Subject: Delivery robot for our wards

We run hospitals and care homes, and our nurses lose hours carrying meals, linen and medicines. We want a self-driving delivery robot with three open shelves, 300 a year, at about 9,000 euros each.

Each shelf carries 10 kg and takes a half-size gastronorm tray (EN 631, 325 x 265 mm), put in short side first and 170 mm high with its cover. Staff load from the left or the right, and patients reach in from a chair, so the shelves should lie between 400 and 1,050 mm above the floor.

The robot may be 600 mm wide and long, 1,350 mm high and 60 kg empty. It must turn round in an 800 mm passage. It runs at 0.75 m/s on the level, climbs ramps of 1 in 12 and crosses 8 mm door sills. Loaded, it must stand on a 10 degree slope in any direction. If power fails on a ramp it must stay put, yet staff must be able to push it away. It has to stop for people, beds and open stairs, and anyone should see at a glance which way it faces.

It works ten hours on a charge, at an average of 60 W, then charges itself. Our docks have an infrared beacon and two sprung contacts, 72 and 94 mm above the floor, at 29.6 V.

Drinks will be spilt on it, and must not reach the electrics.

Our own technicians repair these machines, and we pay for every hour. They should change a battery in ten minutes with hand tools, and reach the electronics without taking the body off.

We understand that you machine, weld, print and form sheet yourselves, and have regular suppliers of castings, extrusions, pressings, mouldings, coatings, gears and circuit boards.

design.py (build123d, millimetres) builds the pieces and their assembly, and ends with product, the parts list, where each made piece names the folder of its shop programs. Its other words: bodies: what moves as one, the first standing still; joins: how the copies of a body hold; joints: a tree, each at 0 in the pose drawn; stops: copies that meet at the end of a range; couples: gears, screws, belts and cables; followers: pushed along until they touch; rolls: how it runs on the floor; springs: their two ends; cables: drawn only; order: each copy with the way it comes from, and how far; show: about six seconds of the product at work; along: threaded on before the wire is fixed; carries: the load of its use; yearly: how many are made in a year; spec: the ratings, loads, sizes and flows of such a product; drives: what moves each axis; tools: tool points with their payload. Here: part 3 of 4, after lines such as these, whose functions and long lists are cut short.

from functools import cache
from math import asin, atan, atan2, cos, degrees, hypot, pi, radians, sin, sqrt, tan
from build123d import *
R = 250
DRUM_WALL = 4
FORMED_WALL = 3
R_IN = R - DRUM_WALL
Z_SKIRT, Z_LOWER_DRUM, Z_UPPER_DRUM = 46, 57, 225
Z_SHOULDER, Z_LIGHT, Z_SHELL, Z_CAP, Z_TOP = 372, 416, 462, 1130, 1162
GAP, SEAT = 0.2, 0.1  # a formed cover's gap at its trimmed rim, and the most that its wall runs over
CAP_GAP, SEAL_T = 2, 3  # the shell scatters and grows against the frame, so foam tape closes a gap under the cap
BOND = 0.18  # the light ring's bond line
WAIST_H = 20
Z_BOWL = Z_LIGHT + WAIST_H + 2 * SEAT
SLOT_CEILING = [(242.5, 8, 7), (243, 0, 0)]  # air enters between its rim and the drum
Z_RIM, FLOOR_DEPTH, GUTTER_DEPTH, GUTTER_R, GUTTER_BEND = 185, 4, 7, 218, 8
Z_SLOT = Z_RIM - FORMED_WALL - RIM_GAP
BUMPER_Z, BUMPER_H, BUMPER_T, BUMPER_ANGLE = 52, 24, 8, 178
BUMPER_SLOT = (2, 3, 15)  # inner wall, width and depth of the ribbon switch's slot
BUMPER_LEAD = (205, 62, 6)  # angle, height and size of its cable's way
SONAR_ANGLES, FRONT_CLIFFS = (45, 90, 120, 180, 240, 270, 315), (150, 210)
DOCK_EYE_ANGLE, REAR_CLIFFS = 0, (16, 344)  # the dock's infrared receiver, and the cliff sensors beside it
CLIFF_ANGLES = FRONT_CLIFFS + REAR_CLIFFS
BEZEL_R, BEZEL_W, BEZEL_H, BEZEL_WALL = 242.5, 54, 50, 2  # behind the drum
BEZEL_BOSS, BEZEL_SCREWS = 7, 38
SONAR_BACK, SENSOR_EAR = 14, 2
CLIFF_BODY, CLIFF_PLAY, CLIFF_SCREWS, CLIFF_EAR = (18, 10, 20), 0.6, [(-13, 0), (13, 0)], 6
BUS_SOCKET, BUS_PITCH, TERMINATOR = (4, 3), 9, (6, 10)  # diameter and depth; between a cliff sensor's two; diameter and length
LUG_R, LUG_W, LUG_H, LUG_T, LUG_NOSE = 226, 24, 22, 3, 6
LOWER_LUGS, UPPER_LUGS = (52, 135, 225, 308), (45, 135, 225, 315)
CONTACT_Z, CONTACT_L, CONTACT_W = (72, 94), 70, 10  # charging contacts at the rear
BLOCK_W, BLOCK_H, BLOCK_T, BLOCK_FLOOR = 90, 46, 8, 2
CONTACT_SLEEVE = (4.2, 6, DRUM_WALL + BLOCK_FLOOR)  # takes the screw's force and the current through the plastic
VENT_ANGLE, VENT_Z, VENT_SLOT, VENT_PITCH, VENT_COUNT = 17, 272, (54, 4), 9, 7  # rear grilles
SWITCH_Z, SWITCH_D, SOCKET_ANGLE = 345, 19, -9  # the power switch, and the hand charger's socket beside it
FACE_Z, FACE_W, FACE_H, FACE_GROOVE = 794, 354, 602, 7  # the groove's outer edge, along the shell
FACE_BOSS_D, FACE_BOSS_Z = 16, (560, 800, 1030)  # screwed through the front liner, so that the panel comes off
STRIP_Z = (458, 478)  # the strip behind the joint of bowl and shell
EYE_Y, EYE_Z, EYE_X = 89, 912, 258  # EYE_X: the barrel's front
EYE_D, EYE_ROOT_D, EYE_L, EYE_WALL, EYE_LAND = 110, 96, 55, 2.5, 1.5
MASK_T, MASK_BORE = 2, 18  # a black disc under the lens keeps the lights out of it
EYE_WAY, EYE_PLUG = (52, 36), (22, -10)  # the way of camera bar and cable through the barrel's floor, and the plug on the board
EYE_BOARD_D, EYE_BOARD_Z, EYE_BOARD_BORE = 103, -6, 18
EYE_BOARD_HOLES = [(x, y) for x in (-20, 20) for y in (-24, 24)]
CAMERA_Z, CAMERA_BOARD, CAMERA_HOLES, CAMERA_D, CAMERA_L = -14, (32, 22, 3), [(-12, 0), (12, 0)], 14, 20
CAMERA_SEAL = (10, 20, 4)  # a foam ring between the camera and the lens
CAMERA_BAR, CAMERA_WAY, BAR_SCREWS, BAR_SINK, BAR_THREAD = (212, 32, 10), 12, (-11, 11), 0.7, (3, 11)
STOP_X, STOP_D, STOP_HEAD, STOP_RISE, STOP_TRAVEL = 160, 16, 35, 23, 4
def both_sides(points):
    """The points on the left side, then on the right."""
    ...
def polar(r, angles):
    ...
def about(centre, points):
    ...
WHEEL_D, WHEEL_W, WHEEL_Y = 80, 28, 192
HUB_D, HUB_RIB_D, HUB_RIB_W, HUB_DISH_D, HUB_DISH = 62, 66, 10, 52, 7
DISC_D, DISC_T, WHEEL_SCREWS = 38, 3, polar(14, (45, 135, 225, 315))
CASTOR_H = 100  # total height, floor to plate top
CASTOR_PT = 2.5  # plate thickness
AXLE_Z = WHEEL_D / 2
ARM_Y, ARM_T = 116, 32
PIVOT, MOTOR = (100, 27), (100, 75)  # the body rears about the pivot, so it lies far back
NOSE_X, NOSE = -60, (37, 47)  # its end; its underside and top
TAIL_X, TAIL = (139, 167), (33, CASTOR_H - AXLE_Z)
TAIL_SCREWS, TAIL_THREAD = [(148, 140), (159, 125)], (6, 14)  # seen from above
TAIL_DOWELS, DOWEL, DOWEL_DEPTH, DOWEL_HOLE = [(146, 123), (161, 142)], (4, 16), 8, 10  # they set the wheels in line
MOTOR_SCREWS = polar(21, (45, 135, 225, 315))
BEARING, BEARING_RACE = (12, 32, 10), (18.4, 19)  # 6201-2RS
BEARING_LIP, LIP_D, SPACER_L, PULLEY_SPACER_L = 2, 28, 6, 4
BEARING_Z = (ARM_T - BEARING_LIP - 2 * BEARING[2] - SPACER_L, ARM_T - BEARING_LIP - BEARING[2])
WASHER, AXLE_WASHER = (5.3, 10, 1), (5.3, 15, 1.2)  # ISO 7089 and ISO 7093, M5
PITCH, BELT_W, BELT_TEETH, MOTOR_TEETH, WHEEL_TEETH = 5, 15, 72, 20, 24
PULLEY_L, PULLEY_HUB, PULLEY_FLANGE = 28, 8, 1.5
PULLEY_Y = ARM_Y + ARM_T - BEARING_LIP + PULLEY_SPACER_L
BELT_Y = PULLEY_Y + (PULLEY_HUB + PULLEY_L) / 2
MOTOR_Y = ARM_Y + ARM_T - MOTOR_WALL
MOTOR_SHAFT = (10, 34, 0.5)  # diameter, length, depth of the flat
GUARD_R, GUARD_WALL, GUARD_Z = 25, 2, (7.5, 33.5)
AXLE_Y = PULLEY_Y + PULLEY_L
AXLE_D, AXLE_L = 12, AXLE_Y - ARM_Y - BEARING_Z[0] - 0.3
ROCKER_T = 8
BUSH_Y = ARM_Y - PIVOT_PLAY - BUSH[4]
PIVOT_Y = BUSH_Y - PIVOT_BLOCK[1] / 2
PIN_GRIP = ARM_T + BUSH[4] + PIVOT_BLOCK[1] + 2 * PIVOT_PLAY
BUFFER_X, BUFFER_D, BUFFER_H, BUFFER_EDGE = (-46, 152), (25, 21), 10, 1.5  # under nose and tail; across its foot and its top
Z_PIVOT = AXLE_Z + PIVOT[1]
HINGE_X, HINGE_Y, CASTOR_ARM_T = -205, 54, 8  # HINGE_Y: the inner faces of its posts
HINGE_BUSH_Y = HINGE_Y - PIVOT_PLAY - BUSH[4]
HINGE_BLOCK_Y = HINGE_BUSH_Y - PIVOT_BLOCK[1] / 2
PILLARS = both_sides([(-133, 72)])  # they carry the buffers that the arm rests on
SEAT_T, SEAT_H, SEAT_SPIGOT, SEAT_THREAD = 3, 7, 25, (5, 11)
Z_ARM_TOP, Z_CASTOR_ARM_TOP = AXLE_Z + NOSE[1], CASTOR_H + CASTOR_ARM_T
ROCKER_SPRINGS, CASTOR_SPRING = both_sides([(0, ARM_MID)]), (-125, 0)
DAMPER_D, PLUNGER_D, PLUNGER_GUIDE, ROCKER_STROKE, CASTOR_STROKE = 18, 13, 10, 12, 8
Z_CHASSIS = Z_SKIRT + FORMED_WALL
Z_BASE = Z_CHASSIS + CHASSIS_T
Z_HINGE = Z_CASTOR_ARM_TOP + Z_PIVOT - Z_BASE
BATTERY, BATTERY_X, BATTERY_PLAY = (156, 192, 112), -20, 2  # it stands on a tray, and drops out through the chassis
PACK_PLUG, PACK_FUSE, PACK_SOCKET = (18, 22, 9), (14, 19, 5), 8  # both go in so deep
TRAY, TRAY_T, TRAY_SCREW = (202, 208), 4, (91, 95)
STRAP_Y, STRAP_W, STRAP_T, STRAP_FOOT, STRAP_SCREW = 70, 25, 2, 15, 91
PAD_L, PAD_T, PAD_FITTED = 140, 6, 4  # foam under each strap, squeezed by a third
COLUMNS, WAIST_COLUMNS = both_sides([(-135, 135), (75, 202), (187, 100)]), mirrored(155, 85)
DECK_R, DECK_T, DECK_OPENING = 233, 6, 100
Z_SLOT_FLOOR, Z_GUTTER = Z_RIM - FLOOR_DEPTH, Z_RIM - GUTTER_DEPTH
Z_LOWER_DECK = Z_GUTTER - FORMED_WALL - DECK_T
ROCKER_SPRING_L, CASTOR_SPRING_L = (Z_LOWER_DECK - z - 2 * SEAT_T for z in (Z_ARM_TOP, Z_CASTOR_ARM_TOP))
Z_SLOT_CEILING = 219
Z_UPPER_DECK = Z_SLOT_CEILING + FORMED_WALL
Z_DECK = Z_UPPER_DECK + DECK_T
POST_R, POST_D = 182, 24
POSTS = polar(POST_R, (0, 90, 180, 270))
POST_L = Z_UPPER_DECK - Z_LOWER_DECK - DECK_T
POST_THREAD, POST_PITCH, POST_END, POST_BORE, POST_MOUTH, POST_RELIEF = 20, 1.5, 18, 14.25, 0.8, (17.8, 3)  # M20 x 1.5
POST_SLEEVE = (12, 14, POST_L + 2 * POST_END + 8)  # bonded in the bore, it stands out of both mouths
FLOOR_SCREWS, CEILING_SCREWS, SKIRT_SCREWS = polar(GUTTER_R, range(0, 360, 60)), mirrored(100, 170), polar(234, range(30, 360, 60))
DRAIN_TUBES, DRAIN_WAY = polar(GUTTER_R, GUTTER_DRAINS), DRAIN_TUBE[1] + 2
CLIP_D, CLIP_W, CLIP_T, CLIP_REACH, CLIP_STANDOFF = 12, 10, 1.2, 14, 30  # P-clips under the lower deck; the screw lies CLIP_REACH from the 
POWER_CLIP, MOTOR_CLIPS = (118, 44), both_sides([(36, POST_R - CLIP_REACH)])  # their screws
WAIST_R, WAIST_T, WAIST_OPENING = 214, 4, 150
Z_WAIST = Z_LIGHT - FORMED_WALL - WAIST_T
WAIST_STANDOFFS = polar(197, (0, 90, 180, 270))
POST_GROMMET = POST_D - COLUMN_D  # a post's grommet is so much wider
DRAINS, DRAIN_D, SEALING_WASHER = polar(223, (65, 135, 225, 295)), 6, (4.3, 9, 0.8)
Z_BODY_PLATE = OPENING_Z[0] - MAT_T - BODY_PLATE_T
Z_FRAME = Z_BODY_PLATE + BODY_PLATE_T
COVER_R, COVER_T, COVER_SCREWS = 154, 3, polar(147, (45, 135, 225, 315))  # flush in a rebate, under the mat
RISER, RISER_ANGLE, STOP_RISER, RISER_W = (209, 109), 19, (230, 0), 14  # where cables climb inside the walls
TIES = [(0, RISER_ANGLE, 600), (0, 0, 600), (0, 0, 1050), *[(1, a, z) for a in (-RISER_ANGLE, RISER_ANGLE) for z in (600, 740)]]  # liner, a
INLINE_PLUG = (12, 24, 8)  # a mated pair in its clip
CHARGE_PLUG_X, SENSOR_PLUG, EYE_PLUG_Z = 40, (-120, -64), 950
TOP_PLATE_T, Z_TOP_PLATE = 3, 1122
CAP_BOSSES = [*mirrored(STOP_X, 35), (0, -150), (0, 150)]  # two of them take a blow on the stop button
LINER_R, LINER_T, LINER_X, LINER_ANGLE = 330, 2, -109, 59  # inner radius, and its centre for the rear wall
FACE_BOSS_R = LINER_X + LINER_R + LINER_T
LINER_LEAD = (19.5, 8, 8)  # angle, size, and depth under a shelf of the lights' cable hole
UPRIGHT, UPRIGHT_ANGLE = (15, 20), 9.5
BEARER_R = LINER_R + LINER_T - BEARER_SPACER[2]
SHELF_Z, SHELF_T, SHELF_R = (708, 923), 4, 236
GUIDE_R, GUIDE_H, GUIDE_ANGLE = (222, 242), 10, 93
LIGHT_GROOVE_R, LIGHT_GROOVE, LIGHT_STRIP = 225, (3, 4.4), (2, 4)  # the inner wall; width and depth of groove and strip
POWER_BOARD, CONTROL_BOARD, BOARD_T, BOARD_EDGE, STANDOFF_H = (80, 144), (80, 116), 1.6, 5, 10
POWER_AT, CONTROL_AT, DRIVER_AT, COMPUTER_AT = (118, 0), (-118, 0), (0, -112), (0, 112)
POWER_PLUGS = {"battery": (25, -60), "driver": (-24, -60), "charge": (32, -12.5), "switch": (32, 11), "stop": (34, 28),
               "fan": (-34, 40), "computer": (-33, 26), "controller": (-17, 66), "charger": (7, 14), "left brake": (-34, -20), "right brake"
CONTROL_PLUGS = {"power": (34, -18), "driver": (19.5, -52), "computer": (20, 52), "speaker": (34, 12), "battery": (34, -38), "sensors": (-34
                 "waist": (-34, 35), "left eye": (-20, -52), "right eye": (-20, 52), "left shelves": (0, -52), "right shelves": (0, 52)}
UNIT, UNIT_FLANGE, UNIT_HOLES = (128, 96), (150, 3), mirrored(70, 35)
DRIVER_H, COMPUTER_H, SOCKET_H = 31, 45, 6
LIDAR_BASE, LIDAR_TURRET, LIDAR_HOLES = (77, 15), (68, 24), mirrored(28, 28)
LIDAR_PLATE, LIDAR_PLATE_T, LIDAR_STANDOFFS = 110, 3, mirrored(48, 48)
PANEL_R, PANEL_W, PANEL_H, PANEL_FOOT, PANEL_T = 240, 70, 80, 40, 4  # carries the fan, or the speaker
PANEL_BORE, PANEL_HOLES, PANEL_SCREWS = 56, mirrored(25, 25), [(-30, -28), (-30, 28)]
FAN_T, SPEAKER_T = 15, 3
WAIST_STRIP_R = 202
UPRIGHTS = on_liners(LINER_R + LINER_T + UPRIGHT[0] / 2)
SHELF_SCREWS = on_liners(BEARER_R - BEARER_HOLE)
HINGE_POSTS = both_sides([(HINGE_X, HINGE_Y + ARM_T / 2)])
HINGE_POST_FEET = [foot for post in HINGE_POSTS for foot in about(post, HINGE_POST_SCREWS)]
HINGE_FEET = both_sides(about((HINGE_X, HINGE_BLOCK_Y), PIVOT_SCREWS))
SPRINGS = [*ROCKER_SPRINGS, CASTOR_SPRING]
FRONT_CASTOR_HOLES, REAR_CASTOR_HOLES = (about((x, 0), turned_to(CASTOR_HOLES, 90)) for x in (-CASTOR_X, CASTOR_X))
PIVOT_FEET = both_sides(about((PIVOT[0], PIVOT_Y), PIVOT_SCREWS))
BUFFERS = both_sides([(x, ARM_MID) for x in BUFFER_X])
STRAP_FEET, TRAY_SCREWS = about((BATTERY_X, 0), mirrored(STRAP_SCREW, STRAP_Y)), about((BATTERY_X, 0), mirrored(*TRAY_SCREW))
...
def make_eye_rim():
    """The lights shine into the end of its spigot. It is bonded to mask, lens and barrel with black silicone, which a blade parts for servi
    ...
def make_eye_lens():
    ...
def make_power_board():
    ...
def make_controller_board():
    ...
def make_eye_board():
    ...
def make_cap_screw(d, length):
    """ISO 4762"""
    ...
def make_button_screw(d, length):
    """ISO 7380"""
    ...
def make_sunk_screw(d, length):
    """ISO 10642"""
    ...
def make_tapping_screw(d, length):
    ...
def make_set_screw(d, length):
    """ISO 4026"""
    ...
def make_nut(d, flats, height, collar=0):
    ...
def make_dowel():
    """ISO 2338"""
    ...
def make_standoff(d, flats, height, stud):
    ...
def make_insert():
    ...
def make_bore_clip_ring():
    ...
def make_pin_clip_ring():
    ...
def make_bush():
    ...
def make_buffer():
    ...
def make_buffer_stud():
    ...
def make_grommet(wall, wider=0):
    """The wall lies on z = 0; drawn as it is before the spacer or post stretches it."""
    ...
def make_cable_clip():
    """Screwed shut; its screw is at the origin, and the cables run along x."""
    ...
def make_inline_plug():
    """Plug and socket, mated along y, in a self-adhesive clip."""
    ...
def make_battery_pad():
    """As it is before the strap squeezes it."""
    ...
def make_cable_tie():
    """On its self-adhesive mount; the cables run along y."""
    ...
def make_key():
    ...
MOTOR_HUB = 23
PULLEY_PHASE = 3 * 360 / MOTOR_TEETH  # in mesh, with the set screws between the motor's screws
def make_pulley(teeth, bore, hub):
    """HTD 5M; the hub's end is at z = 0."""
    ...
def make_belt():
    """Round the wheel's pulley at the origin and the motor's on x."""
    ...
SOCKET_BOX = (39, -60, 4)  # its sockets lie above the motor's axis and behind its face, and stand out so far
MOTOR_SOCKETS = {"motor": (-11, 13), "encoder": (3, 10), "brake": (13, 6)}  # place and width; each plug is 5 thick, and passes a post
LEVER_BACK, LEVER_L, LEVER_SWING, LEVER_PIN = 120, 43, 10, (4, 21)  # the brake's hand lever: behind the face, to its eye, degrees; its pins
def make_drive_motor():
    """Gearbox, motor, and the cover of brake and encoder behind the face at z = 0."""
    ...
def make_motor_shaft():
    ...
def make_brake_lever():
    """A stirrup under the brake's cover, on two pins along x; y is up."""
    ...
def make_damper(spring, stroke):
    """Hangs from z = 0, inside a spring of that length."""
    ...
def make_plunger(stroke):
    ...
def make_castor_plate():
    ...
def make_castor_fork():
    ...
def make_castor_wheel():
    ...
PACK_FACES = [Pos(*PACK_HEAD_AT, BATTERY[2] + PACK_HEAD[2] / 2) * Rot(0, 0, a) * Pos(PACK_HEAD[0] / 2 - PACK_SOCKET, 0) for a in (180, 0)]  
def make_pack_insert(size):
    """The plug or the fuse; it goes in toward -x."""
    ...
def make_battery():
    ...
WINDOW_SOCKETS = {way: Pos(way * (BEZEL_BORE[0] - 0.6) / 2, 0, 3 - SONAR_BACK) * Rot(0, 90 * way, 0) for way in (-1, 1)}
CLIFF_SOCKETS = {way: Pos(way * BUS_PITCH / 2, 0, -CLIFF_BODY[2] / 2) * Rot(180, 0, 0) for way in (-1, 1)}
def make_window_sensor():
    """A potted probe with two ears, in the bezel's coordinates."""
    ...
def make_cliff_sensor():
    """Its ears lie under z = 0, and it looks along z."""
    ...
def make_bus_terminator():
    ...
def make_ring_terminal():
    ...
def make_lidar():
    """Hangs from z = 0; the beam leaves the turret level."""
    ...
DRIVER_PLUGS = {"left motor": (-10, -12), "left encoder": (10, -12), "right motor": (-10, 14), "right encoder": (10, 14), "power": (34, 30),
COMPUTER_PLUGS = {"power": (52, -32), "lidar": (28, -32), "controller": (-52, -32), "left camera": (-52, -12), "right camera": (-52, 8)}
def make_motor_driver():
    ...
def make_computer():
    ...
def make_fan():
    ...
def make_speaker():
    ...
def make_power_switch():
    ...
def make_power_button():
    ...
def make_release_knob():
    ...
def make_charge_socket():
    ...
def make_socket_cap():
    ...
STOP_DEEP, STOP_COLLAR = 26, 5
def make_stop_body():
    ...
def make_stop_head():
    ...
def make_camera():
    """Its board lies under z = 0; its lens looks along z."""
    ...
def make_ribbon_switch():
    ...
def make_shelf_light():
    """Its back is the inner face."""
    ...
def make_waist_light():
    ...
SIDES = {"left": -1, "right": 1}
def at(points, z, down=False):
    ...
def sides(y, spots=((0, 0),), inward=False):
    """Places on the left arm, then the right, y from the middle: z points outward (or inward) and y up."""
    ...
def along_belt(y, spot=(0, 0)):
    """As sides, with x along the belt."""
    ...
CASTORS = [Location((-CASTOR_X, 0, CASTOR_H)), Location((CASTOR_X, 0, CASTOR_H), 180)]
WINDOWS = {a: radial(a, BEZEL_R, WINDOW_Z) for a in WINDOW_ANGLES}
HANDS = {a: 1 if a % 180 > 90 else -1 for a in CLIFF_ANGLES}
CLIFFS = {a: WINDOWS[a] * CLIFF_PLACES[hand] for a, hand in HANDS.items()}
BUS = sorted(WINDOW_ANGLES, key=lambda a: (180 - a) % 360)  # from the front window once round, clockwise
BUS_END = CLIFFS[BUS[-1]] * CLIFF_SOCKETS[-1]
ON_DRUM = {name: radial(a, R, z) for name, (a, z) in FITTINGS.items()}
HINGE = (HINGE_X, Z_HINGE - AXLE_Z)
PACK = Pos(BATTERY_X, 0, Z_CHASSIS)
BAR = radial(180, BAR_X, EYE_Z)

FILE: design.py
CLIPS = [Location((*POWER_CLIP, Z_LOWER_DECK), (180, 0, 0)), *[Location((x, y, Z_LOWER_DECK - CLIP_STANDOFF), (180, 0, 180 * (y > 0))) for x, y in MOTOR_CLIPS]]
PANELS = [radial(a, PANEL_R - PANEL_T, VENT_Z) for a in (-VENT_ANGLE, VENT_ANGLE)]
EYES = [Plane((-EYE_X, side * EYE_Y, EYE_Z), (0, side, 0), (-1, 0, 0)).location for side in SIDES.values()]
LINERS = [Rot(0, 0, a) * Pos(LINER_X, 0) for a in (0, 180)]
UPRIGHT_LINES = [liner * Rot(0, 0, a) for liner in LINERS for a in (-UPRIGHT_ANGLE, UPRIGHT_ANGLE)]
SHELF_EDGES = [Location((0, 0, z), a) for z in SHELF_Z for a in (-90, 90)]
FLIP = Rot(180, 0, 0)
Z_BOARD = Z_DECK + STANDOFF_H
Z_PLUGS = {"charge": Z_SLOT_FLOOR - FORMED_WALL, "sensor": Z_LOWER_DECK}
TERMINAL_R = R_IN - 0.04


def rocker_angle(face, x):
    """How far the rocker turns until an arm's underside, that far above the axle, meets the far edge of the buffer at x."""
    lever, rise = abs(x - PIVOT[0]) + BUFFER_D[1] / 2 - 0.8 * BUFFER_EDGE, Z_BASE + BUFFER_H - BUFFER_EDGE - Z_PIVOT
    return degrees(asin((face - PIVOT[1] - BUFFER_EDGE) / hypot(lever, rise)) - atan(rise / lever))


def castor_arm_angle():
    """How far the castor's arm turns until its spring seat meets the far edge of the damper."""
    face = Z_CASTOR_ARM_TOP + SEAT_H - Z_HINGE
    lever, rise = CASTOR_SPRING[0] - HINGE_X + DAMPER_D / 2, face + CASTOR_STROKE
    return degrees(atan(rise / lever) - asin(face / hypot(lever, rise)))


DROOP, BUMP, RECOIL = -rocker_angle(NOSE[0], BUFFER_X[0]), rocker_angle(TAIL[0], BUFFER_X[1]), castor_arm_angle()

if __name__ == "__main__":
    block, strap, column, post, lug = make_pivot_block(), make_battery_strap(), make_column(), make_post(), make_cover_lug()
    castor_plate, castor_fork, castor_wheel = make_castor_plate(), make_castor_fork(), make_castor_wheel()
    motor, shaft, belt, axle, key, hub, tyre, disc = make_drive_motor(), make_motor_shaft(), make_belt(), make_axle(), make_key(), make_wheel_hub(), make_tyre(), make_hub_disc()
    motor_pulley, wheel_pulley = make_pulley(MOTOR_TEETH, MOTOR_SHAFT[0], MOTOR_HUB), make_pulley(WHEEL_TEETH, AXLE_D, 27)
    inner_ring, outer_ring = sleeve(BEARING[0], BEARING_RACE[0], BEARING[2]), sleeve(BEARING_RACE[1], BEARING[1], BEARING[2])
    inner_spacer, outer_spacer, pulley_spacer, guard = make_inner_spacer(), make_outer_spacer(), make_pulley_spacer(), make_belt_guard()
    washer, axle_washer, contact_sleeve = sleeve(*WASHER), sleeve(*AXLE_WASHER), sleeve(*CONTACT_SLEEVE)
    bore_clip, pin_clip = make_bore_clip_ring(), make_pin_clip_ring()
    bush, pin, dowel, buffer, buffer_stud, set_screw = make_bush(), make_pivot_pin(), make_dowel(), make_buffer(), make_buffer_stud(), make_set_screw(5, 6)
    post_nut, switch_nut, behind_drum = make_nut(POST_THREAD, 30, 10), make_nut(SWITCH_D, 22, 3), Pos(0, 0, -DRUM_WALL - 0.33) * FLIP
    hinge_post, pillar, spring_seat, rocker_spring = make_hinge_post(), make_stop_pillar(), make_spring_seat(), make_rocker_spring()
    damper, plunger, lever = make_damper(ROCKER_SPRING_L, ROCKER_STROKE), make_plunger(ROCKER_STROKE), make_brake_lever()
    post_sleeve, post_grommet, drain_tube = sleeve(*POST_SLEEVE), make_grommet(FORMED_WALL, POST_GROMMET), make_drain_tube()
    cable_clip, clip_standoff, mirrored_mount = make_cable_clip(), make_standoff(4, 7, CLIP_STANDOFF, 8), make_mirrored_cliff_mount()
    lower_seats = at(ROCKER_SPRINGS, Z_ARM_TOP) + at([CASTOR_SPRING], Z_CASTOR_ARM_TOP)
    cliff_mount, inline_plug, grommet, sealing_washer = make_cliff_mount(), make_inline_plug(), make_grommet(DRUM_WALL), sleeve(*SEALING_WASHER)
    switch, button, face_boss, mask, camera_seal = make_power_switch(), make_power_button(), make_face_boss(), make_eye_mask(), sleeve(*CAMERA_SEAL)
    bezel, sensor, cliff, contact, terminal = make_sensor_bezel(), make_window_sensor(), make_cliff_sensor(), make_charging_contact(), make_ring_terminal()
    waist_column, waist_spacer, panel = make_waist_column(), make_waist_spacer(), make_vent_panel()
    standoff, waist_standoff = make_standoff(3, 5.5, STANDOFF_H, 6), make_standoff(4, 7, WAIST_H, 8)
    upright, bearer, shelf, guide, shelf_light = make_upright(), make_shelf_bearer(), make_shelf(), make_light_guide(), make_shelf_light()
    barrel, rim, lens, eye_board, camera = make_eye_barrel(), make_eye_rim(), make_eye_lens(), make_eye_board(), make_camera()
    boss, insert, eye_nut = make_cap_boss(), make_insert(), make_nut(3, 5.5, 2.4, 1.6)
    pad, bearer_spacer, tie = make_battery_pad(), make_bearer_spacer(), make_cable_tie()
    flat = MOTOR_SHAFT[0] / 2 - MOTOR_SHAFT[2]

    assembly = Compound(children=[
        Pos(0, 0, Z_CHASSIS) * make_chassis_plate(),  # Chassis plate-1
        *[p * column for p in at(COLUMNS, Z_BASE)],  # Column
        *[p * make_button_screw(6, 20) for p in at(COLUMNS, Z_CHASSIS, True)],  # Column screw
        *[p * pillar for p in at(PILLARS, Z_BASE)],  # Stop pillar
        *[p * make_button_screw(6, 20) for p in at(PILLARS, Z_CHASSIS, True)],  # Pillar screw
        *[p * buffer for p in at(BUFFERS, Z_BASE) + at(PILLARS, Z_BASE + PILLAR_L)],  # Buffer
        *[p * buffer_stud for p in at(BUFFERS, Z_BASE) + at(PILLARS, Z_BASE + PILLAR_L)],  # Buffer stud
        Pos(0, 0, CASTOR_H) * make_castor_arm(),  # Castor arm-1
        *[Location((x, y, Z_BASE), 180 * (y < 0)) * hinge_post for x, y in HINGE_POSTS],  # Hinge post
        *[p * make_button_screw(6, 20) for p in at(HINGE_POST_FEET, Z_CHASSIS, True)],  # Hinge screw
        *[p * Rot(0, 0, 90) * castor_plate for p in CASTORS],  # Castor plate
        *[p * castor_fork for p in CASTORS],  # Castor fork
        *[p * castor_wheel for p in CASTORS],  # Castor wheel
        *[p * make_cap_screw(8, 12) for p in at(FRONT_CASTOR_HOLES, CASTOR_H - CASTOR_PT, True)],  # Castor screw
        Pos(0, 0, Z_CHASSIS - TRAY_T) * make_battery_tray(),  # Battery tray-1
        *[p * make_button_screw(5, 12) for p in at(TRAY_SCREWS, Z_CHASSIS - TRAY_T, True)],  # Tray screw
        PACK * make_battery(),  # Battery-1
        PACK * PACK_FACES[0] * make_pack_insert(PACK_PLUG),  # Battery plug-1
        PACK * PACK_FACES[1] * make_pack_insert(PACK_FUSE),  # Pack fuse-1
        *[Location((BATTERY_X, y, Z_CHASSIS), 90) * strap for y in (-STRAP_Y, STRAP_Y)],  # Battery strap
        *[Pos(BATTERY_X, y, Z_CHASSIS + BATTERY[2] + PAD_FITTED) * pad for y in (-STRAP_Y, STRAP_Y)],  # Battery pad
        *[p * make_cap_screw(5, 8) for p in at(STRAP_FEET, Z_CHASSIS + STRAP_T)],  # Strap screw

        *[Location((x, side * y, z), 90 - 90 * side) * block for x, y, z in ((PIVOT[0], PIVOT_Y, Z_BASE), (HINGE_X, HINGE_BLOCK_Y, Z_CASTOR_ARM_TOP)) for side in (-1, 1)],  # Pivot block
        *[p * make_button_screw(5, 20) for p in at(PIVOT_FEET, Z_CHASSIS, True) + at(HINGE_FEET, CASTOR_H, True)],  # Pivot screw
        *[p * bush for p in sides(BUSH_Y, [PIVOT]) + sides(HINGE_BUSH_Y, [HINGE])],  # Pivot bush
        sides(ARM_Y)[0] * make_left_arm(),  # Left arm-1
        sides(ARM_Y)[1] * make_right_arm(),  # Right arm-1
        *[p * pin for p in sides(ARM_Y + ARM_T, [PIVOT]) + sides(HINGE_Y + ARM_T, [HINGE])],  # Pivot pin
        *[p * pin_clip for p in sides(ARM_Y + ARM_T - PIN_GRIP, [PIVOT], True) + sides(HINGE_Y + ARM_T - PIN_GRIP, [HINGE], True)],  # Pin circlip
        *[p * spring_seat for p in lower_seats + at(SPRINGS, Z_LOWER_DECK, True)],  # Spring seat
        *[p * Pos(0, 0, SEAT_H) * make_sunk_screw(5, 16) for p in lower_seats],  # Seat screw
        *[p * rocker_spring for p in at(ROCKER_SPRINGS, Z_ARM_TOP + SEAT_T)],  # Rocker spring
        *[p * damper for p in at(ROCKER_SPRINGS, Z_LOWER_DECK - SEAT_H)],  # Rocker damper
        *[p * plunger for p in at(ROCKER_SPRINGS, Z_ARM_TOP + SEAT_H)],  # Rocker plunger
        Pos(*CASTOR_SPRING, Z_CASTOR_ARM_TOP + SEAT_T) * make_castor_spring(),  # Castor spring-1
        Pos(*CASTOR_SPRING, Z_LOWER_DECK - SEAT_H) * make_damper(CASTOR_SPRING_L, CASTOR_STROKE),  # Castor damper-1
        Pos(*CASTOR_SPRING, Z_CASTOR_ARM_TOP + SEAT_H) * make_plunger(CASTOR_STROKE),  # Castor plunger-1
        *[p * make_sunk_screw(5, 20) for p in at(SPRINGS, Z_LOWER_DECK + DECK_T)],  # Damper screw
        Pos(0, 0, CASTOR_H) * make_rocker_plate(),  # Rocker plate-1
        *[p * dowel for p in at(both_sides(TAIL_DOWELS), CASTOR_H - DOWEL_DEPTH)],  # Rocker dowel
        *[p * make_cap_screw(6, 20) for p in at(both_sides(TAIL_SCREWS), CASTOR_H + ROCKER_T)],  # Rocker screw
        *[p * make_cap_screw(8, 12) for p in at(REAR_CASTOR_HOLES, CASTOR_H - CASTOR_PT, True)],  # Rear castor screw
        *[p * outer_ring for z in BEARING_Z for p in sides(ARM_Y + z)],  # Bearing outer ring
        *[p * inner_ring for z in BEARING_Z for p in sides(ARM_Y + z)],  # Bearing inner ring
        *[p * outer_spacer for p in sides(ARM_Y + BEARING_Z[0] + BEARING[2])],  # Outer spacer
        *[p * inner_spacer for p in sides(ARM_Y + BEARING_Z[0] + BEARING[2])],  # Inner spacer
        *[p * pulley_spacer for p in sides(PULLEY_Y - PULLEY_SPACER_L)],  # Pulley spacer
        *[p * bore_clip for p in sides(ARM_Y + BEARING_Z[0], inward=True)],  # Bore circlip
        *[p * axle for p in along_belt(AXLE_Y)],  # Axle
        *[p * key for p in along_belt(AXLE_Y)],  # Key
        *[p * wheel_pulley for p in along_belt(PULLEY_Y)],  # Wheel pulley
        *[p * axle_washer for p in sides(ARM_Y + BEARING_Z[0], inward=True)],  # Axle washer
        *[p * make_button_screw(5, 12) for p in sides(ARM_Y + BEARING_Z[0] - AXLE_WASHER[2], inward=True)],  # Axle screw
        *[p * hub for p in along_belt(WHEEL_Y - WHEEL_W / 2)],  # Wheel hub
        *[p * tyre for p in along_belt(WHEEL_Y - WHEEL_W / 2)],  # Tyre
        *[p * disc for p in along_belt(WHEEL_Y + WHEEL_W / 2 - HUB_DISH)],  # Hub disc
        *[p * q * make_button_screw(4, 22) for p in along_belt(WHEEL_Y + WHEEL_W / 2 - HUB_DISH) for q in at(WHEEL_SCREWS, DISC_T)],  # Wheel screw
        *[p * motor for p in sides(MOTOR_Y, [MOTOR])],  # Drive motor
        *[p * lever for p in sides(MOTOR_Y - LEVER_BACK, [MOTOR])],  # Brake lever
        *[p * washer for p in sides(ARM_Y + ARM_T, about(MOTOR, MOTOR_SCREWS))],  # Motor washer
        *[p * make_cap_screw(5, 16) for p in sides(ARM_Y + ARM_T + WASHER[2], about(MOTOR, MOTOR_SCREWS))],  # Motor screw
        *[p * Rot(0, 0, PULLEY_PHASE) * shaft for p in along_belt(MOTOR_Y, MOTOR)],  # Motor shaft
        *[p * Rot(0, 0, PULLEY_PHASE) * motor_pulley for p in along_belt(PULLEY_Y, MOTOR)],  # Motor pulley
        *[p * radial(a + PULLEY_PHASE, r + 6, PULLEY_HUB / 2) * set_screw for p in along_belt(PULLEY_Y, MOTOR) for a, r in ((0, flat), (90, MOTOR_SHAFT[0] / 2))],  # Set screw
        *[p * belt for p in along_belt(BELT_Y)],  # Belt
        *[p * guard for p in along_belt(ARM_Y + ARM_T)],  # Belt guard
        *[p * make_button_screw(4, 40) for p in sides(ARM_Y + ARM_T + GUARD_Z[1], GUARD_FEET)],  # Guard screw

        Pos(0, 0, Z_LOWER_DRUM) * make_lower_drum(),  # Lower drum-1
        *[p * bezel for p in WINDOWS.values()],  # Sensor bezel
        *[WINDOWS[a] * sensor for a in SONAR_ANGLES],  # Ultrasonic sensor
        WINDOWS[DOCK_EYE_ANGLE] * sensor,  # Dock receiver-1
        *[WINDOWS[a] * cliff_mount for a in CLIFF_ANGLES if HANDS[a] > 0],  # Cliff mount
        *[WINDOWS[a] * mirrored_mount for a in CLIFF_ANGLES if HANDS[a] < 0],  # Mirrored cliff mount
        *[p * cliff for p in CLIFFS.values()],  # Cliff sensor
        *[p * q * make_tapping_screw(2.2, 6.5) for p in CLIFFS.values() for q in at(CLIFF_SCREWS, -SENSOR_EAR, True)],  # Cliff screw
        BUS_END * make_bus_terminator(),  # Bus terminator-1
        *[p * q * make_tapping_screw(2.9, 9.5) for p in WINDOWS.values() for q in at(BEZEL_HOLES, -BEZEL_BOSS - SENSOR_EAR, True)],  # Sensor screw
        Location((0, 0, BUMPER_Z), 180) * make_bumper(),  # Bumper-1
        Location((0, 0, BUMPER_Z), 180) * make_ribbon_switch(),  # Ribbon switch-1
        radial(0, R, sum(CONTACT_Z) / 2) * make_charging_block(),  # Charging block-1
        *[radial(0, R + BLOCK_FLOOR, z) * contact for z in CONTACT_Z],  # Charging contact
        *[radial(0, R_IN, z) * contact_sleeve for z in CONTACT_Z],  # Contact sleeve
        *[radial(0, TERMINAL_R, z) * terminal for z in CONTACT_Z],  # Ring terminal
        *[radial(0, TERMINAL_R - 0.8, z) * FLIP * make_cap_screw(4, 12) for z in CONTACT_Z],  # Contact screw
        ON_DRUM["release"] * make_power_switch(),  # Release latch-1
        ON_DRUM["release"] * make_release_knob(),  # Release knob-1
        ON_DRUM["release"] * behind_drum * switch_nut,  # Release nut-1
        *[Rot(0, 0, a) * Pos(LUG_R, 0, z) * lug for z, angles in ((Z_BASE, LOWER_LUGS), (Z_DECK, UPPER_LUGS)) for a in angles],  # Cover lug
        *[p * make_cap_screw(4, 8) for p in at(polar(LUG_R, LOWER_LUGS), Z_BASE + LUG_T) + at(polar(LUG_R, UPPER_LUGS), Z_DECK + LUG_T)],  # Lug screw
        Pos(0, 0, Z_LOWER_DRUM - GAP) * FLIP * make_skirt(),  # Skirt-1
        *[p * make_button_screw(4, 10) for p in at(SKIRT_SCREWS, Z_SKIRT - SEAT, True)],  # Skirt screw

        Pos(0, 0, Z_LOWER_DECK) * make_lower_deck(),  # Lower deck-1
        *[p * make_sunk_screw(6, 20) for p in at(COLUMNS, Z_LOWER_DECK + DECK_T) + at(WAIST_COLUMNS, Z_UPPER_DECK, True)],  # Deck screw
        *[p * post for p in at(POSTS, Z_UPPER_DECK - POST_L / 2)],  # Post
        *[p * post_nut for p in at(POSTS, Z_LOWER_DECK, True) + at(POSTS, Z_DECK)],  # Post nut
        *[p * post_sleeve for p in at(POSTS, Z_UPPER_DECK - (POST_L + POST_SLEEVE[2]) / 2)],  # Post sleeve
        *[p * clip_standoff for p in at(MOTOR_CLIPS, Z_LOWER_DECK, True)],  # Clip standoff
        *[p * cable_clip for p in CLIPS],  # Cable clip
        *[p * Pos(0, 0, 2 * CLIP_T) * make_button_screw(4, 8) for p in CLIPS],  # Clip screw
        Pos(0, 0, Z_SLOT) * hoop(R, DRUM_WALL, SEAL_T),  # Floor seal-1
        Pos(0, 0, Z_RIM) * FLIP * make_slot_floor(),  # Slot floor-1
        *[p * post_grommet for p in at(POSTS, Z_SLOT_FLOOR - FORMED_WALL)],  # Post grommet
        *[p * drain_tube for p in at(DRAIN_TUBES, Z_SKIRT)],  # Drain tube
        *[p * sealing_washer for p in at(FLOOR_SCREWS, Z_GUTTER)],  # Floor washer
        *[p * make_button_screw(4, 10) for p in at(FLOOR_SCREWS, Z_GUTTER + SEALING_WASHER[2])],  # Floor screw
        Pos(CHARGE_PLUG_X, 0, Z_PLUGS["charge"]) * FLIP * inline_plug,  # Charge plug-1
        Pos(*SENSOR_PLUG, Z_PLUGS["sensor"]) * FLIP * inline_plug,  # Sensor plug-1
        Pos(0, 0, Z_SLOT_CEILING + SLOT_CEILING[0][1]) * FLIP * make_slot_ceiling(),  # Slot ceiling-1
        *[p * make_sunk_screw(3, 8) for p in at(CEILING_SCREWS, Z_SLOT_CEILING, True)],  # Slot screw
        Pos(0, 0, Z_UPPER_DECK) * make_upper_deck(),  # Upper deck-1
        *[p * standoff for p in at(BOARD_FEET + LIDAR_STANDOFFS, Z_DECK)],  # Standoff
        Pos(0, 0, Z_BOARD) * make_lidar(),  # Lidar-1
        Pos(0, 0, Z_BOARD) * make_lidar_plate(),  # Lidar plate-1
        *[p * make_cap_screw(3, 8) for p in at(LIDAR_HOLES + LIDAR_STANDOFFS, Z_BOARD + LIDAR_PLATE_T)],  # Lidar screw
        Pos(*POWER_AT, Z_BOARD) * make_power_board(),  # Power board-1
        Pos(*CONTROL_AT, Z_BOARD) * make_controller_board(),  # Controller board-1
        *[p * make_cap_screw(3, 6) for p in at(BOARD_FEET, Z_BOARD + BOARD_T)],  # Board screw
        Pos(*DRIVER_AT, Z_DECK) * make_motor_driver(),  # Motor driver-1
        Pos(*COMPUTER_AT, Z_DECK) * make_computer(),  # Computer-1
        *[p * make_cap_screw(4, 8) for p in at(UNIT_FEET, Z_DECK + UNIT_FLANGE[1])],  # Unit screw
        *[Rot(0, 0, a) * Pos(PANEL_R, 0, Z_DECK) * panel for a in (-VENT_ANGLE, VENT_ANGLE)],  # Vent panel
        *[p * make_cap_screw(4, 8) for p in at(PANEL_FEET, Z_DECK + PANEL_T)],  # Panel screw
        PANELS[0] * make_fan(),  # Fan-1
        *[PANELS[0] * q * make_cap_screw(4, 20) for q in at(PANEL_HOLES, -FAN_T, True)],  # Fan screw
        PANELS[1] * make_speaker(),  # Speaker-1
        *[PANELS[1] * q * make_cap_screw(4, 8) for q in at(PANEL_HOLES, -SPEAKER_T, True)],  # Speaker screw
        Pos(0, 0, Z_UPPER_DRUM) * make_upper_drum(),  # Upper drum-1
        ON_DRUM["switch"] * switch,  # Power switch-1
        ON_DRUM["switch"] * button,  # Power button-1
        ON_DRUM["switch"] * behind_drum * switch_nut,  # Power switch nut-1
        ON_DRUM["socket"] * make_charge_socket(),  # Charge socket-1
        ON_DRUM["socket"] * make_socket_cap(),  # Socket cap-1
        ON_DRUM["socket"] * behind_drum * switch_nut,  # Socket nut-1

        *[p * waist_column for p in at(WAIST_COLUMNS, Z_DECK)],  # Waist column
        Pos(0, 0, Z_WAIST) * make_waist_plate(),  # Waist plate-1
        Pos(0, 0, Z_SHOULDER + GAP) * make_shoulder(),  # Shoulder-1
        *[p * waist_standoff for p in at(WAIST_STANDOFFS, Z_LIGHT + SEAT)],  # Waist standoff
        Location((0, 0, Z_LIGHT + SEAT), -20) * make_waist_light(),  # Waist light-1
        Pos(0, 0, Z_LIGHT + BOND) * make_light_ring(),  # Light ring-1
        Pos(0, 0, Z_SHELL - GAP) * FLIP * make_bowl(),  # Bowl-1
        Pos(0, 0, Z_BOWL) * make_bowl_collar(),  # Bowl collar-1
        *[p * grommet for p in at(WAIST_COLUMNS, Z_BOWL)],  # Bowl grommet
        *[p * sealing_washer for p in at(WAIST_STANDOFFS, Z_BOWL + DRUM_WALL)],  # Sealing washer
        *[p * make_button_screw(4, 12) for p in at(WAIST_STANDOFFS, Z_BOWL + DRUM_WALL + SEALING_WASHER[2])],  # Bowl screw
        Pos(0, 0, STRIP_Z[0]) * make_joint_strip(),  # Joint strip-1
        *[p * waist_spacer for p in at(WAIST_COLUMNS, Z_WAIST + WAIST_T)],  # Waist spacer

        Pos(0, 0, Z_BODY_PLATE) * make_body_plate(),  # Body plate-1
        *[p * make_sunk_screw(6, 90) for p in at(WAIST_COLUMNS, Z_FRAME)],  # Waist bolt

        *[p * Pos(LINER_R + LINER_T + UPRIGHT[0] / 2, 0, Z_FRAME) * upright for p in UPRIGHT_LINES],  # Upright
        *[p * make_cap_screw(6, 20) for p in at(UPRIGHTS, Z_BODY_PLATE, True) + at(UPRIGHTS, Z_TOP_PLATE + TOP_PLATE_T)],  # Upright screw
        LINERS[0] * Pos(0, 0, Z_FRAME) * make_liner(),  # Liner-1
        LINERS[1] * Pos(0, 0, Z_FRAME) * make_front_liner(),  # Front liner-1
        Pos(0, 0, Z_FRAME) * make_floor_mat(),  # Floor mat-1
        Pos(0, 0, Z_FRAME - COVER_T) * make_service_cover(),  # Service cover-1
        *[p * make_sunk_screw(3, 8) for p in at(COVER_SCREWS, Z_FRAME)],  # Cover screw
        *[LINERS[k] * radial(a, LINER_R + LINER_T, z) * tie for k, a, z in TIES],  # Cable tie
        *[LINERS[1] * radial(-side * RISER_ANGLE, LINER_R + LINER_T, EYE_PLUG_Z) * inline_plug for side in SIDES.values()],  # Eye plug
        *[p * radial(0, BEARER_R, z) * bearer_spacer for z in BEARER_Z for p in UPRIGHT_LINES],  # Bearer spacer
        *[p * radial(0, BEARER_R, z) * bearer for z in BEARER_Z for p in UPRIGHT_LINES],  # Shelf bearer
        *[p * radial(0, LINER_R + LINER_T + UPRIGHT[0], z) * make_sunk_screw(5, 30) for z in BEARER_Z for p in UPRIGHT_LINES],  # Bearer screw
        *[Pos(0, 0, z - SHELF_T) * shelf for z in SHELF_Z],  # Shelf
        *[p * make_sunk_screw(4, 12) for z in SHELF_Z for p in at(SHELF_SCREWS, z)],  # Shelf screw
        *[p * guide for p in SHELF_EDGES],  # Light guide
        *[p * shelf_light for p in SHELF_EDGES],  # Shelf light
        Pos(0, 0, Z_SHELL) * make_body_shell(),  # Body shell-1
        Location((0, 0, FACE_Z), 180) * make_face_frame(),  # Face frame-1
        Location((0, 0, FACE_Z), 180) * make_face_panel(),  # Face panel-1
        *[radial(180, FACE_BOSS_R, z) * face_boss for z in FACE_BOSS_Z],  # Face boss
        *[radial(180, FACE_BOSS_R, z) * FLIP * insert for z in FACE_BOSS_Z],  # Face insert
        *[radial(180, FACE_BOSS_R - LINER_T - 0.02, z) * FLIP * make_button_screw(4, 10) for z in FACE_BOSS_Z],  # Face screw
        *[p * barrel for p in EYES],  # Eye barrel
        *[radial(180 + a, R_IN, z) * FLIP * make_button_screw(3, 12) for a, z in FACE_SCREWS],  # Eye screw
        *[radial(180 + a, R + EYE_WALL, z) * eye_nut for a, z in FACE_SCREWS],  # Eye nut
        *[p * Pos(0, 0, EYE_BOARD_Z) * eye_board for p in EYES],  # Eye board
        *[p * q * make_tapping_screw(2.2, 6.5) for p in EYES for q in at(EYE_BOARD_HOLES, EYE_BOARD_Z + BOARD_T)],  # Eye board screw
        *[p * Pos(0, 0, CAMERA_Z) * camera for p in EYES],  # Camera
        *[p * q * make_cap_screw(3, 10) for p in EYES for q in at(CAMERA_HOLES, CAMERA_Z)],  # Camera screw
        BAR * make_camera_bar(),  # Camera bar-1
        *[BAR * p * Pos(0, 0, -BAR_SINK) * make_sunk_screw(3, 16) for p in BAR_HOLES],  # Bar screw
        *[p * rim for p in EYES],  # Eye rim
        *[p * mask for p in EYES],  # Eye mask
        *[p * Pos(0, 0, CAMERA_Z + CAMERA_L) * camera_seal for p in EYES],  # Camera seal
        *[p * Pos(0, 0, MASK_T) * lens for p in EYES],  # Eye lens
        Pos(0, 0, Z_TOP_PLATE) * make_top_plate(),  # Top plate-1
        Pos(0, 0, Z_CAP) * hoop(R, DRUM_WALL, SEAL_T),  # Cap seal-1
        Pos(0, 0, Z_CAP + CAP_GAP) * make_cap(),  # Cap-1
        *[p * boss for p in at(CAP_BOSSES, Z_TOP_PLATE + TOP_PLATE_T)],  # Cap boss
        *[p * insert for p in at(CAP_BOSSES, Z_TOP_PLATE + TOP_PLATE_T, True)],  # Boss insert
        *[p * make_sunk_screw(4, 10) for p in at(CAP_BOSSES, Z_TOP_PLATE, True)],  # Cap screw
        Pos(STOP_X, 0, Z_TOP + SEAT) * make_stop_body(),  # Stop switch-1
        Pos(STOP_X, 0, Z_TOP + SEAT) * make_stop_head(),  # Stop button-1
        Pos(STOP_X, 0, Z_TOP - FORMED_WALL) * FLIP * make_nut(STOP_D, 19, 3),  # Stop nut-1
    ])

# ================================================================ cables
# Rails, all from the 25.6 V 25 Ah pack: through the 25 A fuse in its head, two cores of 2.5 mm2, an XT60 plug and the 20 A fuse on the power board.
#   25.6 V motor rail, 16 A peak: 30 A relay K1 to the driver ("driver", 2 x 2.5 mm2), whose channels feed each motor (5.2 A, held to 8 A peak) and its encoder.
#     The controller switches a 5 W resistor in for a second to charge the driver's capacitors, then closes K1. With both off the rail must fall, or a contact has welded.
#   25.6 V switched rail, 5 A fuse: power button ("switch") to both converters and to the relay coils.
#   25.6 V brake rail, 0.4 A: relay K2 lifts both brakes ("left brake", "right brake"). The release knob lifts them without power, and stays set.
#     Before each trip the controller tries the motors against the brakes, and won't drive if they give.
#   12 V, 3 A: computer ("computer") and fan ("fan").
#   12 V, 3 A: controller board ("controller"), which switches the waist, shelf and eye lights.
#   5 V, made on the controller board: its amplifier ("speaker"), and the RS-485 bus of the ultrasonic and cliff sensors and the dock receiver ("sensors").
#   USB from the computer: lidar, the controller's link, and both cameras, a stereo pair that ranges table tops and seats; the left one triggers the right.
#   CAN from the controller to the driver, and to the pack's charge counter ("battery"), which sends the robot to its dock at 20 %.
#   29.6 V from the dock's contacts ("charge", 6 A) or the hand charger's socket ("charger", 4 A): each through its own fuse and blocking diode
#     straight to the pack, flat or switched off. Neither is live from inside.
# The stop button ("stop") breaks the coils of K1 and K2 and the precharge with one contact, so that the brakes fall in, and the driver's enable with the other.
# The ribbon switch ("bumper") ends in 8k2: the controller drops K1, K2 and the driver's enable if it reads a touch or a broken lead.
# On both boards, plugs are alike only where their pin-outs are. RS-485, CAN and USB have a TVS array at the plug, and the controller biases the idle RS-485 bus.
def lead(d, *corners, start="chassis", end="chassis", finish="black rubber"):
    """A cable along corners, which it rounds at 3.5 diameters; its ends ride on the bodies start and end."""
    corners = [Vector(c) for c in corners]
    ways = [(b - a).normalized() for a, b in zip(corners, corners[1:])]
    through = [(corners[0], ways[0])]
    for corner, a, b in zip(corners[1:], ways, ways[1:]):
        back = 3.5 * d * tan(radians(a.get_angle(b)) / 2)
        through += [(corner - a * back, a), (corner + b * back, b)]
    through.append((corners[-1], ways[-1]))
    through = [spot for k, spot in enumerate(through) if k == 0 or (spot[0] - through[k - 1][0]).length > 1]
    riders = [start, *["chassis"] * (len(through) - 2), end]
    return {"d": d, "finish": finish, "through": [[body, [round(v, 2) for v in p], [round(v, 3) for v in way]] for body, (p, way) in zip(riders, through)]}


def beside(corners, shift):
    """The corners of one cable of a bundle, which starts shift away from the bundle's middle line."""
    corners = [Vector(c) for c in corners]
    ways = [(b - a).normalized() for a, b in zip(corners, corners[1:])]
    core = [corners[0] + shift]
    for corner, a, b in zip(corners[1:], ways, ways[1:] + ways[-1:]):
        core.append(core[-1] + a * ((corner - core[-1]).dot(a + b) / a.dot(a + b)))
    return [tuple(corner) for corner in core]


def plug(centre, plugs, z):
    return {name: (centre[0] + x, centre[1] + y, z) for name, (x, y) in plugs.items()}


def over(place, z):
    return (place[0], place[1], z)


def arch(a, b, z):
    return [a, over(a, z), over(b, z), b]


def spot(place, x, y, z):
    return tuple((place * Pos(x, y, z)).position)


power, control = plug(POWER_AT, POWER_PLUGS, Z_BOARD + BOARD_T), plug(CONTROL_AT, CONTROL_PLUGS, Z_BOARD + BOARD_T)
driver, computer = plug(DRIVER_AT, DRIVER_PLUGS, Z_DECK + DRIVER_H + SOCKET_H), plug(COMPUTER_AT, COMPUTER_PLUGS, Z_DECK + COMPUTER_H + SOCKET_H)
Z_UNDER_POST, Z_UNDER_DECK = 126, Z_LOWER_DECK - 5
CLIP_EYES = [spot(clip, 0, CLIP_REACH, CLIP_D / 2 + CLIP_T) for clip in CLIPS]
POLES = {1: "red rubber", -1: "black rubber"}
Z_DRIP, Z_OVER_COLLAR = 446, 470  # the body's cables dip into the bowl, and rise again over its collar


def pole(place, sign):
    return (place[0], place[1] + 3.6 * sign, place[2])


def power_cables():
    """Through a clip and the rear post. The pack's lead lies on its top in a loop, which lets the tray down."""
    start, (_, y, z), pitch = spot(PACK * PACK_FACES[0], PACK_PLUG[0], 0, 0), CLIP_EYES[0], 3.3
    bundle = [start, (-62, *start[1:]), (-62, y, start[2]), (66, y, start[2]), (90, y, z), (136, y, z), (160, y, Z_UNDER_POST), (POST_R, 0, Z_UNDER_POST), (POST_R, 0, Z_BOARD)]
    cores = [(4, (0, pitch * sign, 0), pole(power["battery"], sign), 287 + 3 * sign, finish) for sign, finish in POLES.items()]
    cables = []
    for d, shift, end, top, finish in [*cores, (3, (0, 0, -pitch), control["battery"], 277, "black rubber")]:
        *run, post = beside(bundle, shift)
        cables.append(lead(d, *run, *arch(post, end, top)[1:], finish=finish))
    x, end, level = CHARGE_PLUG_X, INLINE_PLUG[1] / 2, Z_PLUGS["charge"] - INLINE_PLUG[2] / 2
    *run, post = beside(bundle, (0, 0, pitch))[3:]
    cables.append(lead(5, (x, end, level), (x, y, level), *run, *arch(post, power["charge"], 304)[1:]))
    for z, shift in zip(CONTACT_Z, (1.5, -1.5)):
        y, wall = shift - 23, 220 + 2 * shift
        cables.append(lead(2.5, (TERMINAL_R - 7, 0, z + 9), (wall, 0, z + 9), (wall, y, 135), (wall, y, Z_UNDER_DECK), (92, y, Z_UNDER_DECK), (72, y, level),
                           (x + shift, y, level), (x + shift, -end, level)))
    return cables


def drive_cables():
    """They swing with the rocker as far as a clip, and lie still from there through the side post."""
    cables, (up, back, proud) = [], SOCKET_BOX
    for (name, side), (_, y, z) in zip(SIDES.items(), CLIP_EYES[1:]):
        for kind, d, shift, top, end in (("motor", 6, (0, 0, -2.8), 307, driver), ("encoder", 4, (0, 2.2, 2.9), 319, driver), ("brake", 3, (0, -2.2, 3), 314, power)):
            across = -side * MOTOR_SOCKETS[kind][0]
            socket = (MOTOR[0] + across, side * (MOTOR_Y + back + proud), AXLE_Z + MOTOR[1] + up)
            clip, post, _ = beside([(62, y, z), (0, y, z), (0, y, Z_BOARD)], shift)
            cables.append(lead(d, socket, (socket[0], side * (150 + 0.4 * across), socket[2]), clip, *arch(post, end[f"{name} {kind}"], top + 8 * side), start="rocker"))
    return cables


def release_cables():
    """The Bowden cable's sheath pushes the left brake's lever while its wire pulls the right one."""
    left, right = (spot(lever, 0, -LEVER_L, 1.25) for lever in sides(MOTOR_Y - LEVER_BACK, [MOTOR]))
    knob, y = ON_DRUM["release"], -72
    return [lead(5, spot(knob, 0, 0, -32), spot(knob, 0, 0, -46), (170, y, left[2]), (left[0], y, left[2]), left, start="release knob", end="left lever"),
            lead(1.5, left, right, start="left lever", end="right lever", finish="stainless steel")]


def bus_socket(angle, way, reach):
    """The floor of a bus socket of the sensor at that angle, and the corners that lead its cable along the wall."""
    if angle in CLIFFS:
        socket = CLIFFS[angle] * CLIFF_SOCKETS[way]
        return [spot(socket, 0, 0, -BUS_SOCKET[1]), spot(socket, 0, 0, 13), spot(socket, 22 * way, 0, 13)]
    socket = WINDOWS[angle] * WINDOW_SOCKETS[way]
    return [spot(socket, 0, 0, -BUS_SOCKET[1]), spot(socket, 0, 0, reach - BEZEL_BORE[0] / 2)]


def sensor_cables():
    """The bus enters the front sensor's first socket, runs from socket to socket, and ends in a terminator.
    It and the bumper's lead meet in one plug, and go on through the front post."""
    cables = []
    for a, b in zip(BUS, BUS[1:]):
        reach = max(32, (BEZEL_R - 11) * tan(radians((a - b) % 360) / 4))
        cables.append(lead(3, *bus_socket(a, -1, reach), *reversed(bus_socket(b, 1, reach))))
    mouth, end, level = radial(BUMPER_LEAD[0], R, BUMPER_LEAD[1] + 2), INLINE_PLUG[1] / 2, Z_PLUGS["sensor"] - INLINE_PLUG[2] / 2
    starts = {"sensors": [*bus_socket(BUS[0], 1, 36), (-190, -66, 150)], "bumper": [spot(mouth, 0, 0, BUMPER_SLOT[0]), spot(mouth, 0, 0, -30)]}
    for (name, start), shift in zip(starts.items(), (-2, 2)):
        x, y, bend = SENSOR_PLUG[0] + shift, SENSOR_PLUG[1], 28 + shift
        cables.append(lead(3, *start, (-160, y - bend, level), (x, y - bend, level), (x, y - end, level)))
        cables.append(lead(3, (x, y + end, level), (x, y + bend, level), (-160, y + bend, 134), *arch((shift - POST_R, 0, 134), control[name], 281 - 3 * shift)))
    return cables


def deck_cables():
    fan, speaker = (spot(PANELS[0], 0, 30, -8), spot(PANELS[1], 0, 20, -24))
    button, socket = (spot(ON_DRUM[name], 0, 0, -32) for name in ("switch", "socket"))
    return [*[lead(4, *arch(pole(power["driver"], sign), pole(driver["power"], sign), 296), finish=finish) for sign, finish in POLES.items()],
            lead(4, *arch(power["computer"], computer["power"], 302)),
            lead(5, *arch(power["controller"], control["power"], 274)),
            lead(3, *arch(power["fan"], fan, 322)),
            lead(4, button, over(power["switch"], SWITCH_Z), power["switch"]),
            lead(4, socket, spot(ON_DRUM["socket"], 0, 0, -80), over(power["charger"], SWITCH_Z), power["charger"]),
            lead(3, *arch(control["driver"], driver["can"], 284)),
            lead(3, *arch(control["computer"], computer["controller"], 298)),
            lead(3, *arch(control["speaker"], speaker, 336)),
            lead(4, *arch((0, 0, Z_BOARD), computer["lidar"], 308)),
            lead(3, control["waist"], over(control["waist"], 370), (-120, 35, 385), (-120, 35, Z_LIGHT + 6), spot(radial(165, WAIST_STRIP_R, Z_LIGHT + 6), 0, 0, 0))]


def camera_socket(eye, out):
    """The way up to a socket on a camera's back, through the bar."""
    behind = spot(eye, out, 0, -37)
    return [over(behind, EYE_Z - 30), behind, spot(eye, out, 0, CAMERA_Z - CAMERA_BOARD[2])]


def body_cables():
    cables, trigger = [], []
    for (name, side), eye in zip(SIDES.items(), EYES):
        risers = []
        for source, shift in ((control[f"{name} eye"], 1), (computer[f"{name} camera"], -1)):
            wall, well = (-RISER[0] + 1.5 * shift, side * (RISER[1] + 2.5 * shift)), (-40 + 6 * shift, side * (RISER[1] + 2.5 * shift))
            risers.append([source, over(source, 345), over(well, 385), over(well, Z_OVER_COLLAR), over(wall, Z_DRIP)])
        lights, usb = risers
        cables.append(lead(2.5, *usb, over(usb[-1], EYE_Z - 70), *camera_socket(eye, 3)))
        cables.append(lead(2.5, *lights, over(lights[-1], EYE_PLUG_Z - INLINE_PLUG[1] / 2)))
        # from the plug to the eye, with a loop that lets the face panel be held off
        board, behind, down = spot(eye, *EYE_PLUG, EYE_BOARD_Z), spot(eye, *EYE_PLUG, -43), (-218, side * 78)
        cables.append(lead(2.5, *arch(over(lights[-1], EYE_PLUG_Z + INLINE_PLUG[1] / 2), over(down, board[2]), EYE_Z + 80), behind, board))
        upright = LINERS[1] * radial(-side * UPRIGHT_ANGLE, LINER_R + LINER_T + UPRIGHT[0] + 2, EYE_Z - 30)
        trigger.append([spot(upright, 12 * side, 0, 0), spot(upright, -13 * side, 0, 0), *camera_socket(eye, -3)])
        for z, shift in zip(SHELF_Z, (-1, 1)):  # the left lights are fed from the front wall, the right ones from the rear
            turn = Rot(0, 0, 90 - 90 * side)
            source = over(about(control[f"{name} shelves"][:2], [(1.5 * shift, 0)])[0], Z_BOARD + BOARD_T)
            hole = turn * Pos(LINER_X, 0) * radial(LINER_LEAD[0], LINER_R, z - LINER_LEAD[2])
            wall, well = spot(turn, RISER[0] + 2 + shift, RISER[1] + 2 - 1.5 * shift, 0), spot(turn, 54, RISER[1] - 1.5 * shift, 0)
            strip = turn * radial(90 - GUIDE_ANGLE / 2 + 3, LIGHT_GROOVE_R + 1.3, z - SHELF_T - LIGHT_GROOVE[1] / 2)
            cables.append(lead(2.5, source, over(source, 352 - 2 * shift), over(well, 392 - 2 * shift), over(well, Z_OVER_COLLAR + 4), over(wall, Z_DRIP + 4), over(wall, z - LINER_LEAD[2]),
                               spot(hole, 0, 0, -14), spot(strip, -20, 0, 0), spot(strip, 0, 0, 0)))
    cables.append(lead(2.5, *reversed(trigger[0]), *trigger[1]))
    z, well = Z_TOP - STOP_DEEP + 4, (105, -30)
    cables.append(lead(4, power["stop"], over(power["stop"], 360), over(well, 390), over(well, Z_OVER_COLLAR), over(STOP_RISER, Z_DRIP), over(STOP_RISER, z), (STOP_X + 5.5, 0, z)))
    return cables


# ================================================================ product
def each(name, *numbers):
    return [f"{name}-{n}" for n in numbers]


def first(name, count, start=1):
    return each(name, *range(start, start + count))


def put(copies, way, travel):
    return {"put": [copies] if isinstance(copies, str) else copies, "from": [round(v, 4) for v in way], "travel": travel}


def place(copies, **words):
    return {"put": [copies] if isinstance(copies, str) else copies, **words}


def group(name, way, travel, *steps):
    return [{"group": name, "steps": list(steps)}, put("@" + name, way, travel)]


def outward(angle, sign=1):
    return (sign * cos(radians(angle)), sign * sin(radians(angle)), 0)


ABOVE, BELOW, FRONT, BEHIND = (0, 0, 1), (0, 0, -1), (-1, 0, 0), (1, 0, 0)
LINER_NAMES = ["Liner-1", "Front liner-1"]
STRUTS = {"left": ("Rocker", 1, "rocker"), "right": ("Rocker", 2, "rocker"), "front": ("Castor", 1, "castor arm")}  # the kind and number of spring and damper, and what they press on


def seat_steps(n):
    return [put(f"Spring seat-{n}", ABOVE, 15), put(f"Seat screw-{n}", ABOVE, 20)]


def drive_steps(n, name, side):
    out, back = (0, side, 0), (0, -side, 0)
    key_way = tuple(along_belt(0)[n - 1].x_axis.direction)
    set_ways = [tuple((along_belt(0)[n - 1] * Rot(0, 0, a + PULLEY_PHASE)).x_axis.direction) for a in (0, 90)]
    return group(f"{name} drive", BELOW, 80,
                 place(f"{name.title()} arm-1"), put(f"Pivot pin-{n}", out, 55), put(first("Rocker dowel", 2, 2 * n - 1), ABOVE, 15),
                 put([f"Bearing outer ring-{n + 2}", f"Bearing inner ring-{n + 2}"], back, 35), put(f"Outer spacer-{n}", back, 30), put(f"Inner spacer-{n}", back, 30),
                 put([f"Bearing outer ring-{n}", f"Bearing inner ring-{n}"], back, 25), put(f"Bore circlip-{n}", back, 15),
                 *group(f"{name} axle", out, 65, place(f"Axle-{n}"), put(f"Key-{n}", key_way, 10), put(f"Wheel pulley-{n}", back, 65), put(f"Pulley spacer-{n}", back, 40)),
                 put(f"Axle washer-{n}", back, 15), put(f"Axle screw-{n}", back, 25),
                 put([f"Drive motor-{n}", f"Motor shaft-{n}", f"Brake lever-{n}"], back, 60), *seat_steps(n),
                 put(first("Motor washer", 4, 4 * n - 3), out, 10), put(first("Motor screw", 4, 4 * n - 3), out, 25),
                 put(f"Motor pulley-{n}", out, 35), *[put(f"Set screw-{2 * n - 1 + k}", way, 15) for k, way in enumerate(set_ways)],
                 place(f"Belt-{n}", in_place="wound"),  # endless: looped over the wheel's pulley, and slid on with the motor's
                 put(f"Belt guard-{n}", out, 40), put(first("Guard screw", 2, 2 * n - 1), out, 45),
                 *group(f"{name} wheel", out, 30, place(f"Wheel hub-{n}"), place(f"Tyre-{n}", in_place="poured")),  # moulded and cured on the hub
                 put(f"Hub disc-{n}", out, 15), put(first("Wheel screw", 4, 4 * n - 3), out, 30)) + [
        put(first("Rocker screw", 2, 2 * n - 1), ABOVE, 25),
        *group(f"{name} pivot", back, 25, place(f"Pivot block-{n}"), put(f"Pivot bush-{n}", out, 20)), put(f"Pin circlip-{n}", back, 6)]


def castor(n):
    return [f"Castor plate-{n}", f"Castor fork-{n}", f"Castor wheel-{n}"]


def hinge_steps(n, side):
    out, k = (0, side, 0), n + 2
    return [*group(f"hinge block {n}", ABOVE, 20, place(f"Pivot block-{k}"), put(f"Pivot bush-{k}", out, 20)), put(first("Pivot screw", 2, 2 * k - 1), BELOW, 25),
            *group(f"hinge post {n}", out, 25, place(f"Hinge post-{n}"), put(f"Pivot pin-{k}", out, 55)), put(f"Pin circlip-{k}", (0, -side, 0), 6)]


def damper_steps():
    return [step for k, (kind, n, _) in enumerate(STRUTS.values(), 1)
            for step in (put(f"Spring seat-{k + 3}", BELOW, 15), put([f"{kind} damper-{n}", f"{kind} plunger-{n}"], BELOW, 15), put(f"Damper screw-{k}", ABOVE, 25))]


def cliff_steps(n, angle):
    back = -CLIFFS[angle].z_axis.direction
    count = sum(HANDS[a] == HANDS[angle] for a in CLIFF_ANGLES[:n])
    mount = f"Cliff mount-{count}" if HANDS[angle] > 0 else f"Mirrored cliff mount-{count}"
    return group(f"cliff {n}", outward(angle, -1), 25, place(mount), put(f"Cliff sensor-{n}", back, 30), put(first("Cliff screw", 2, 2 * n - 1), back, 25))
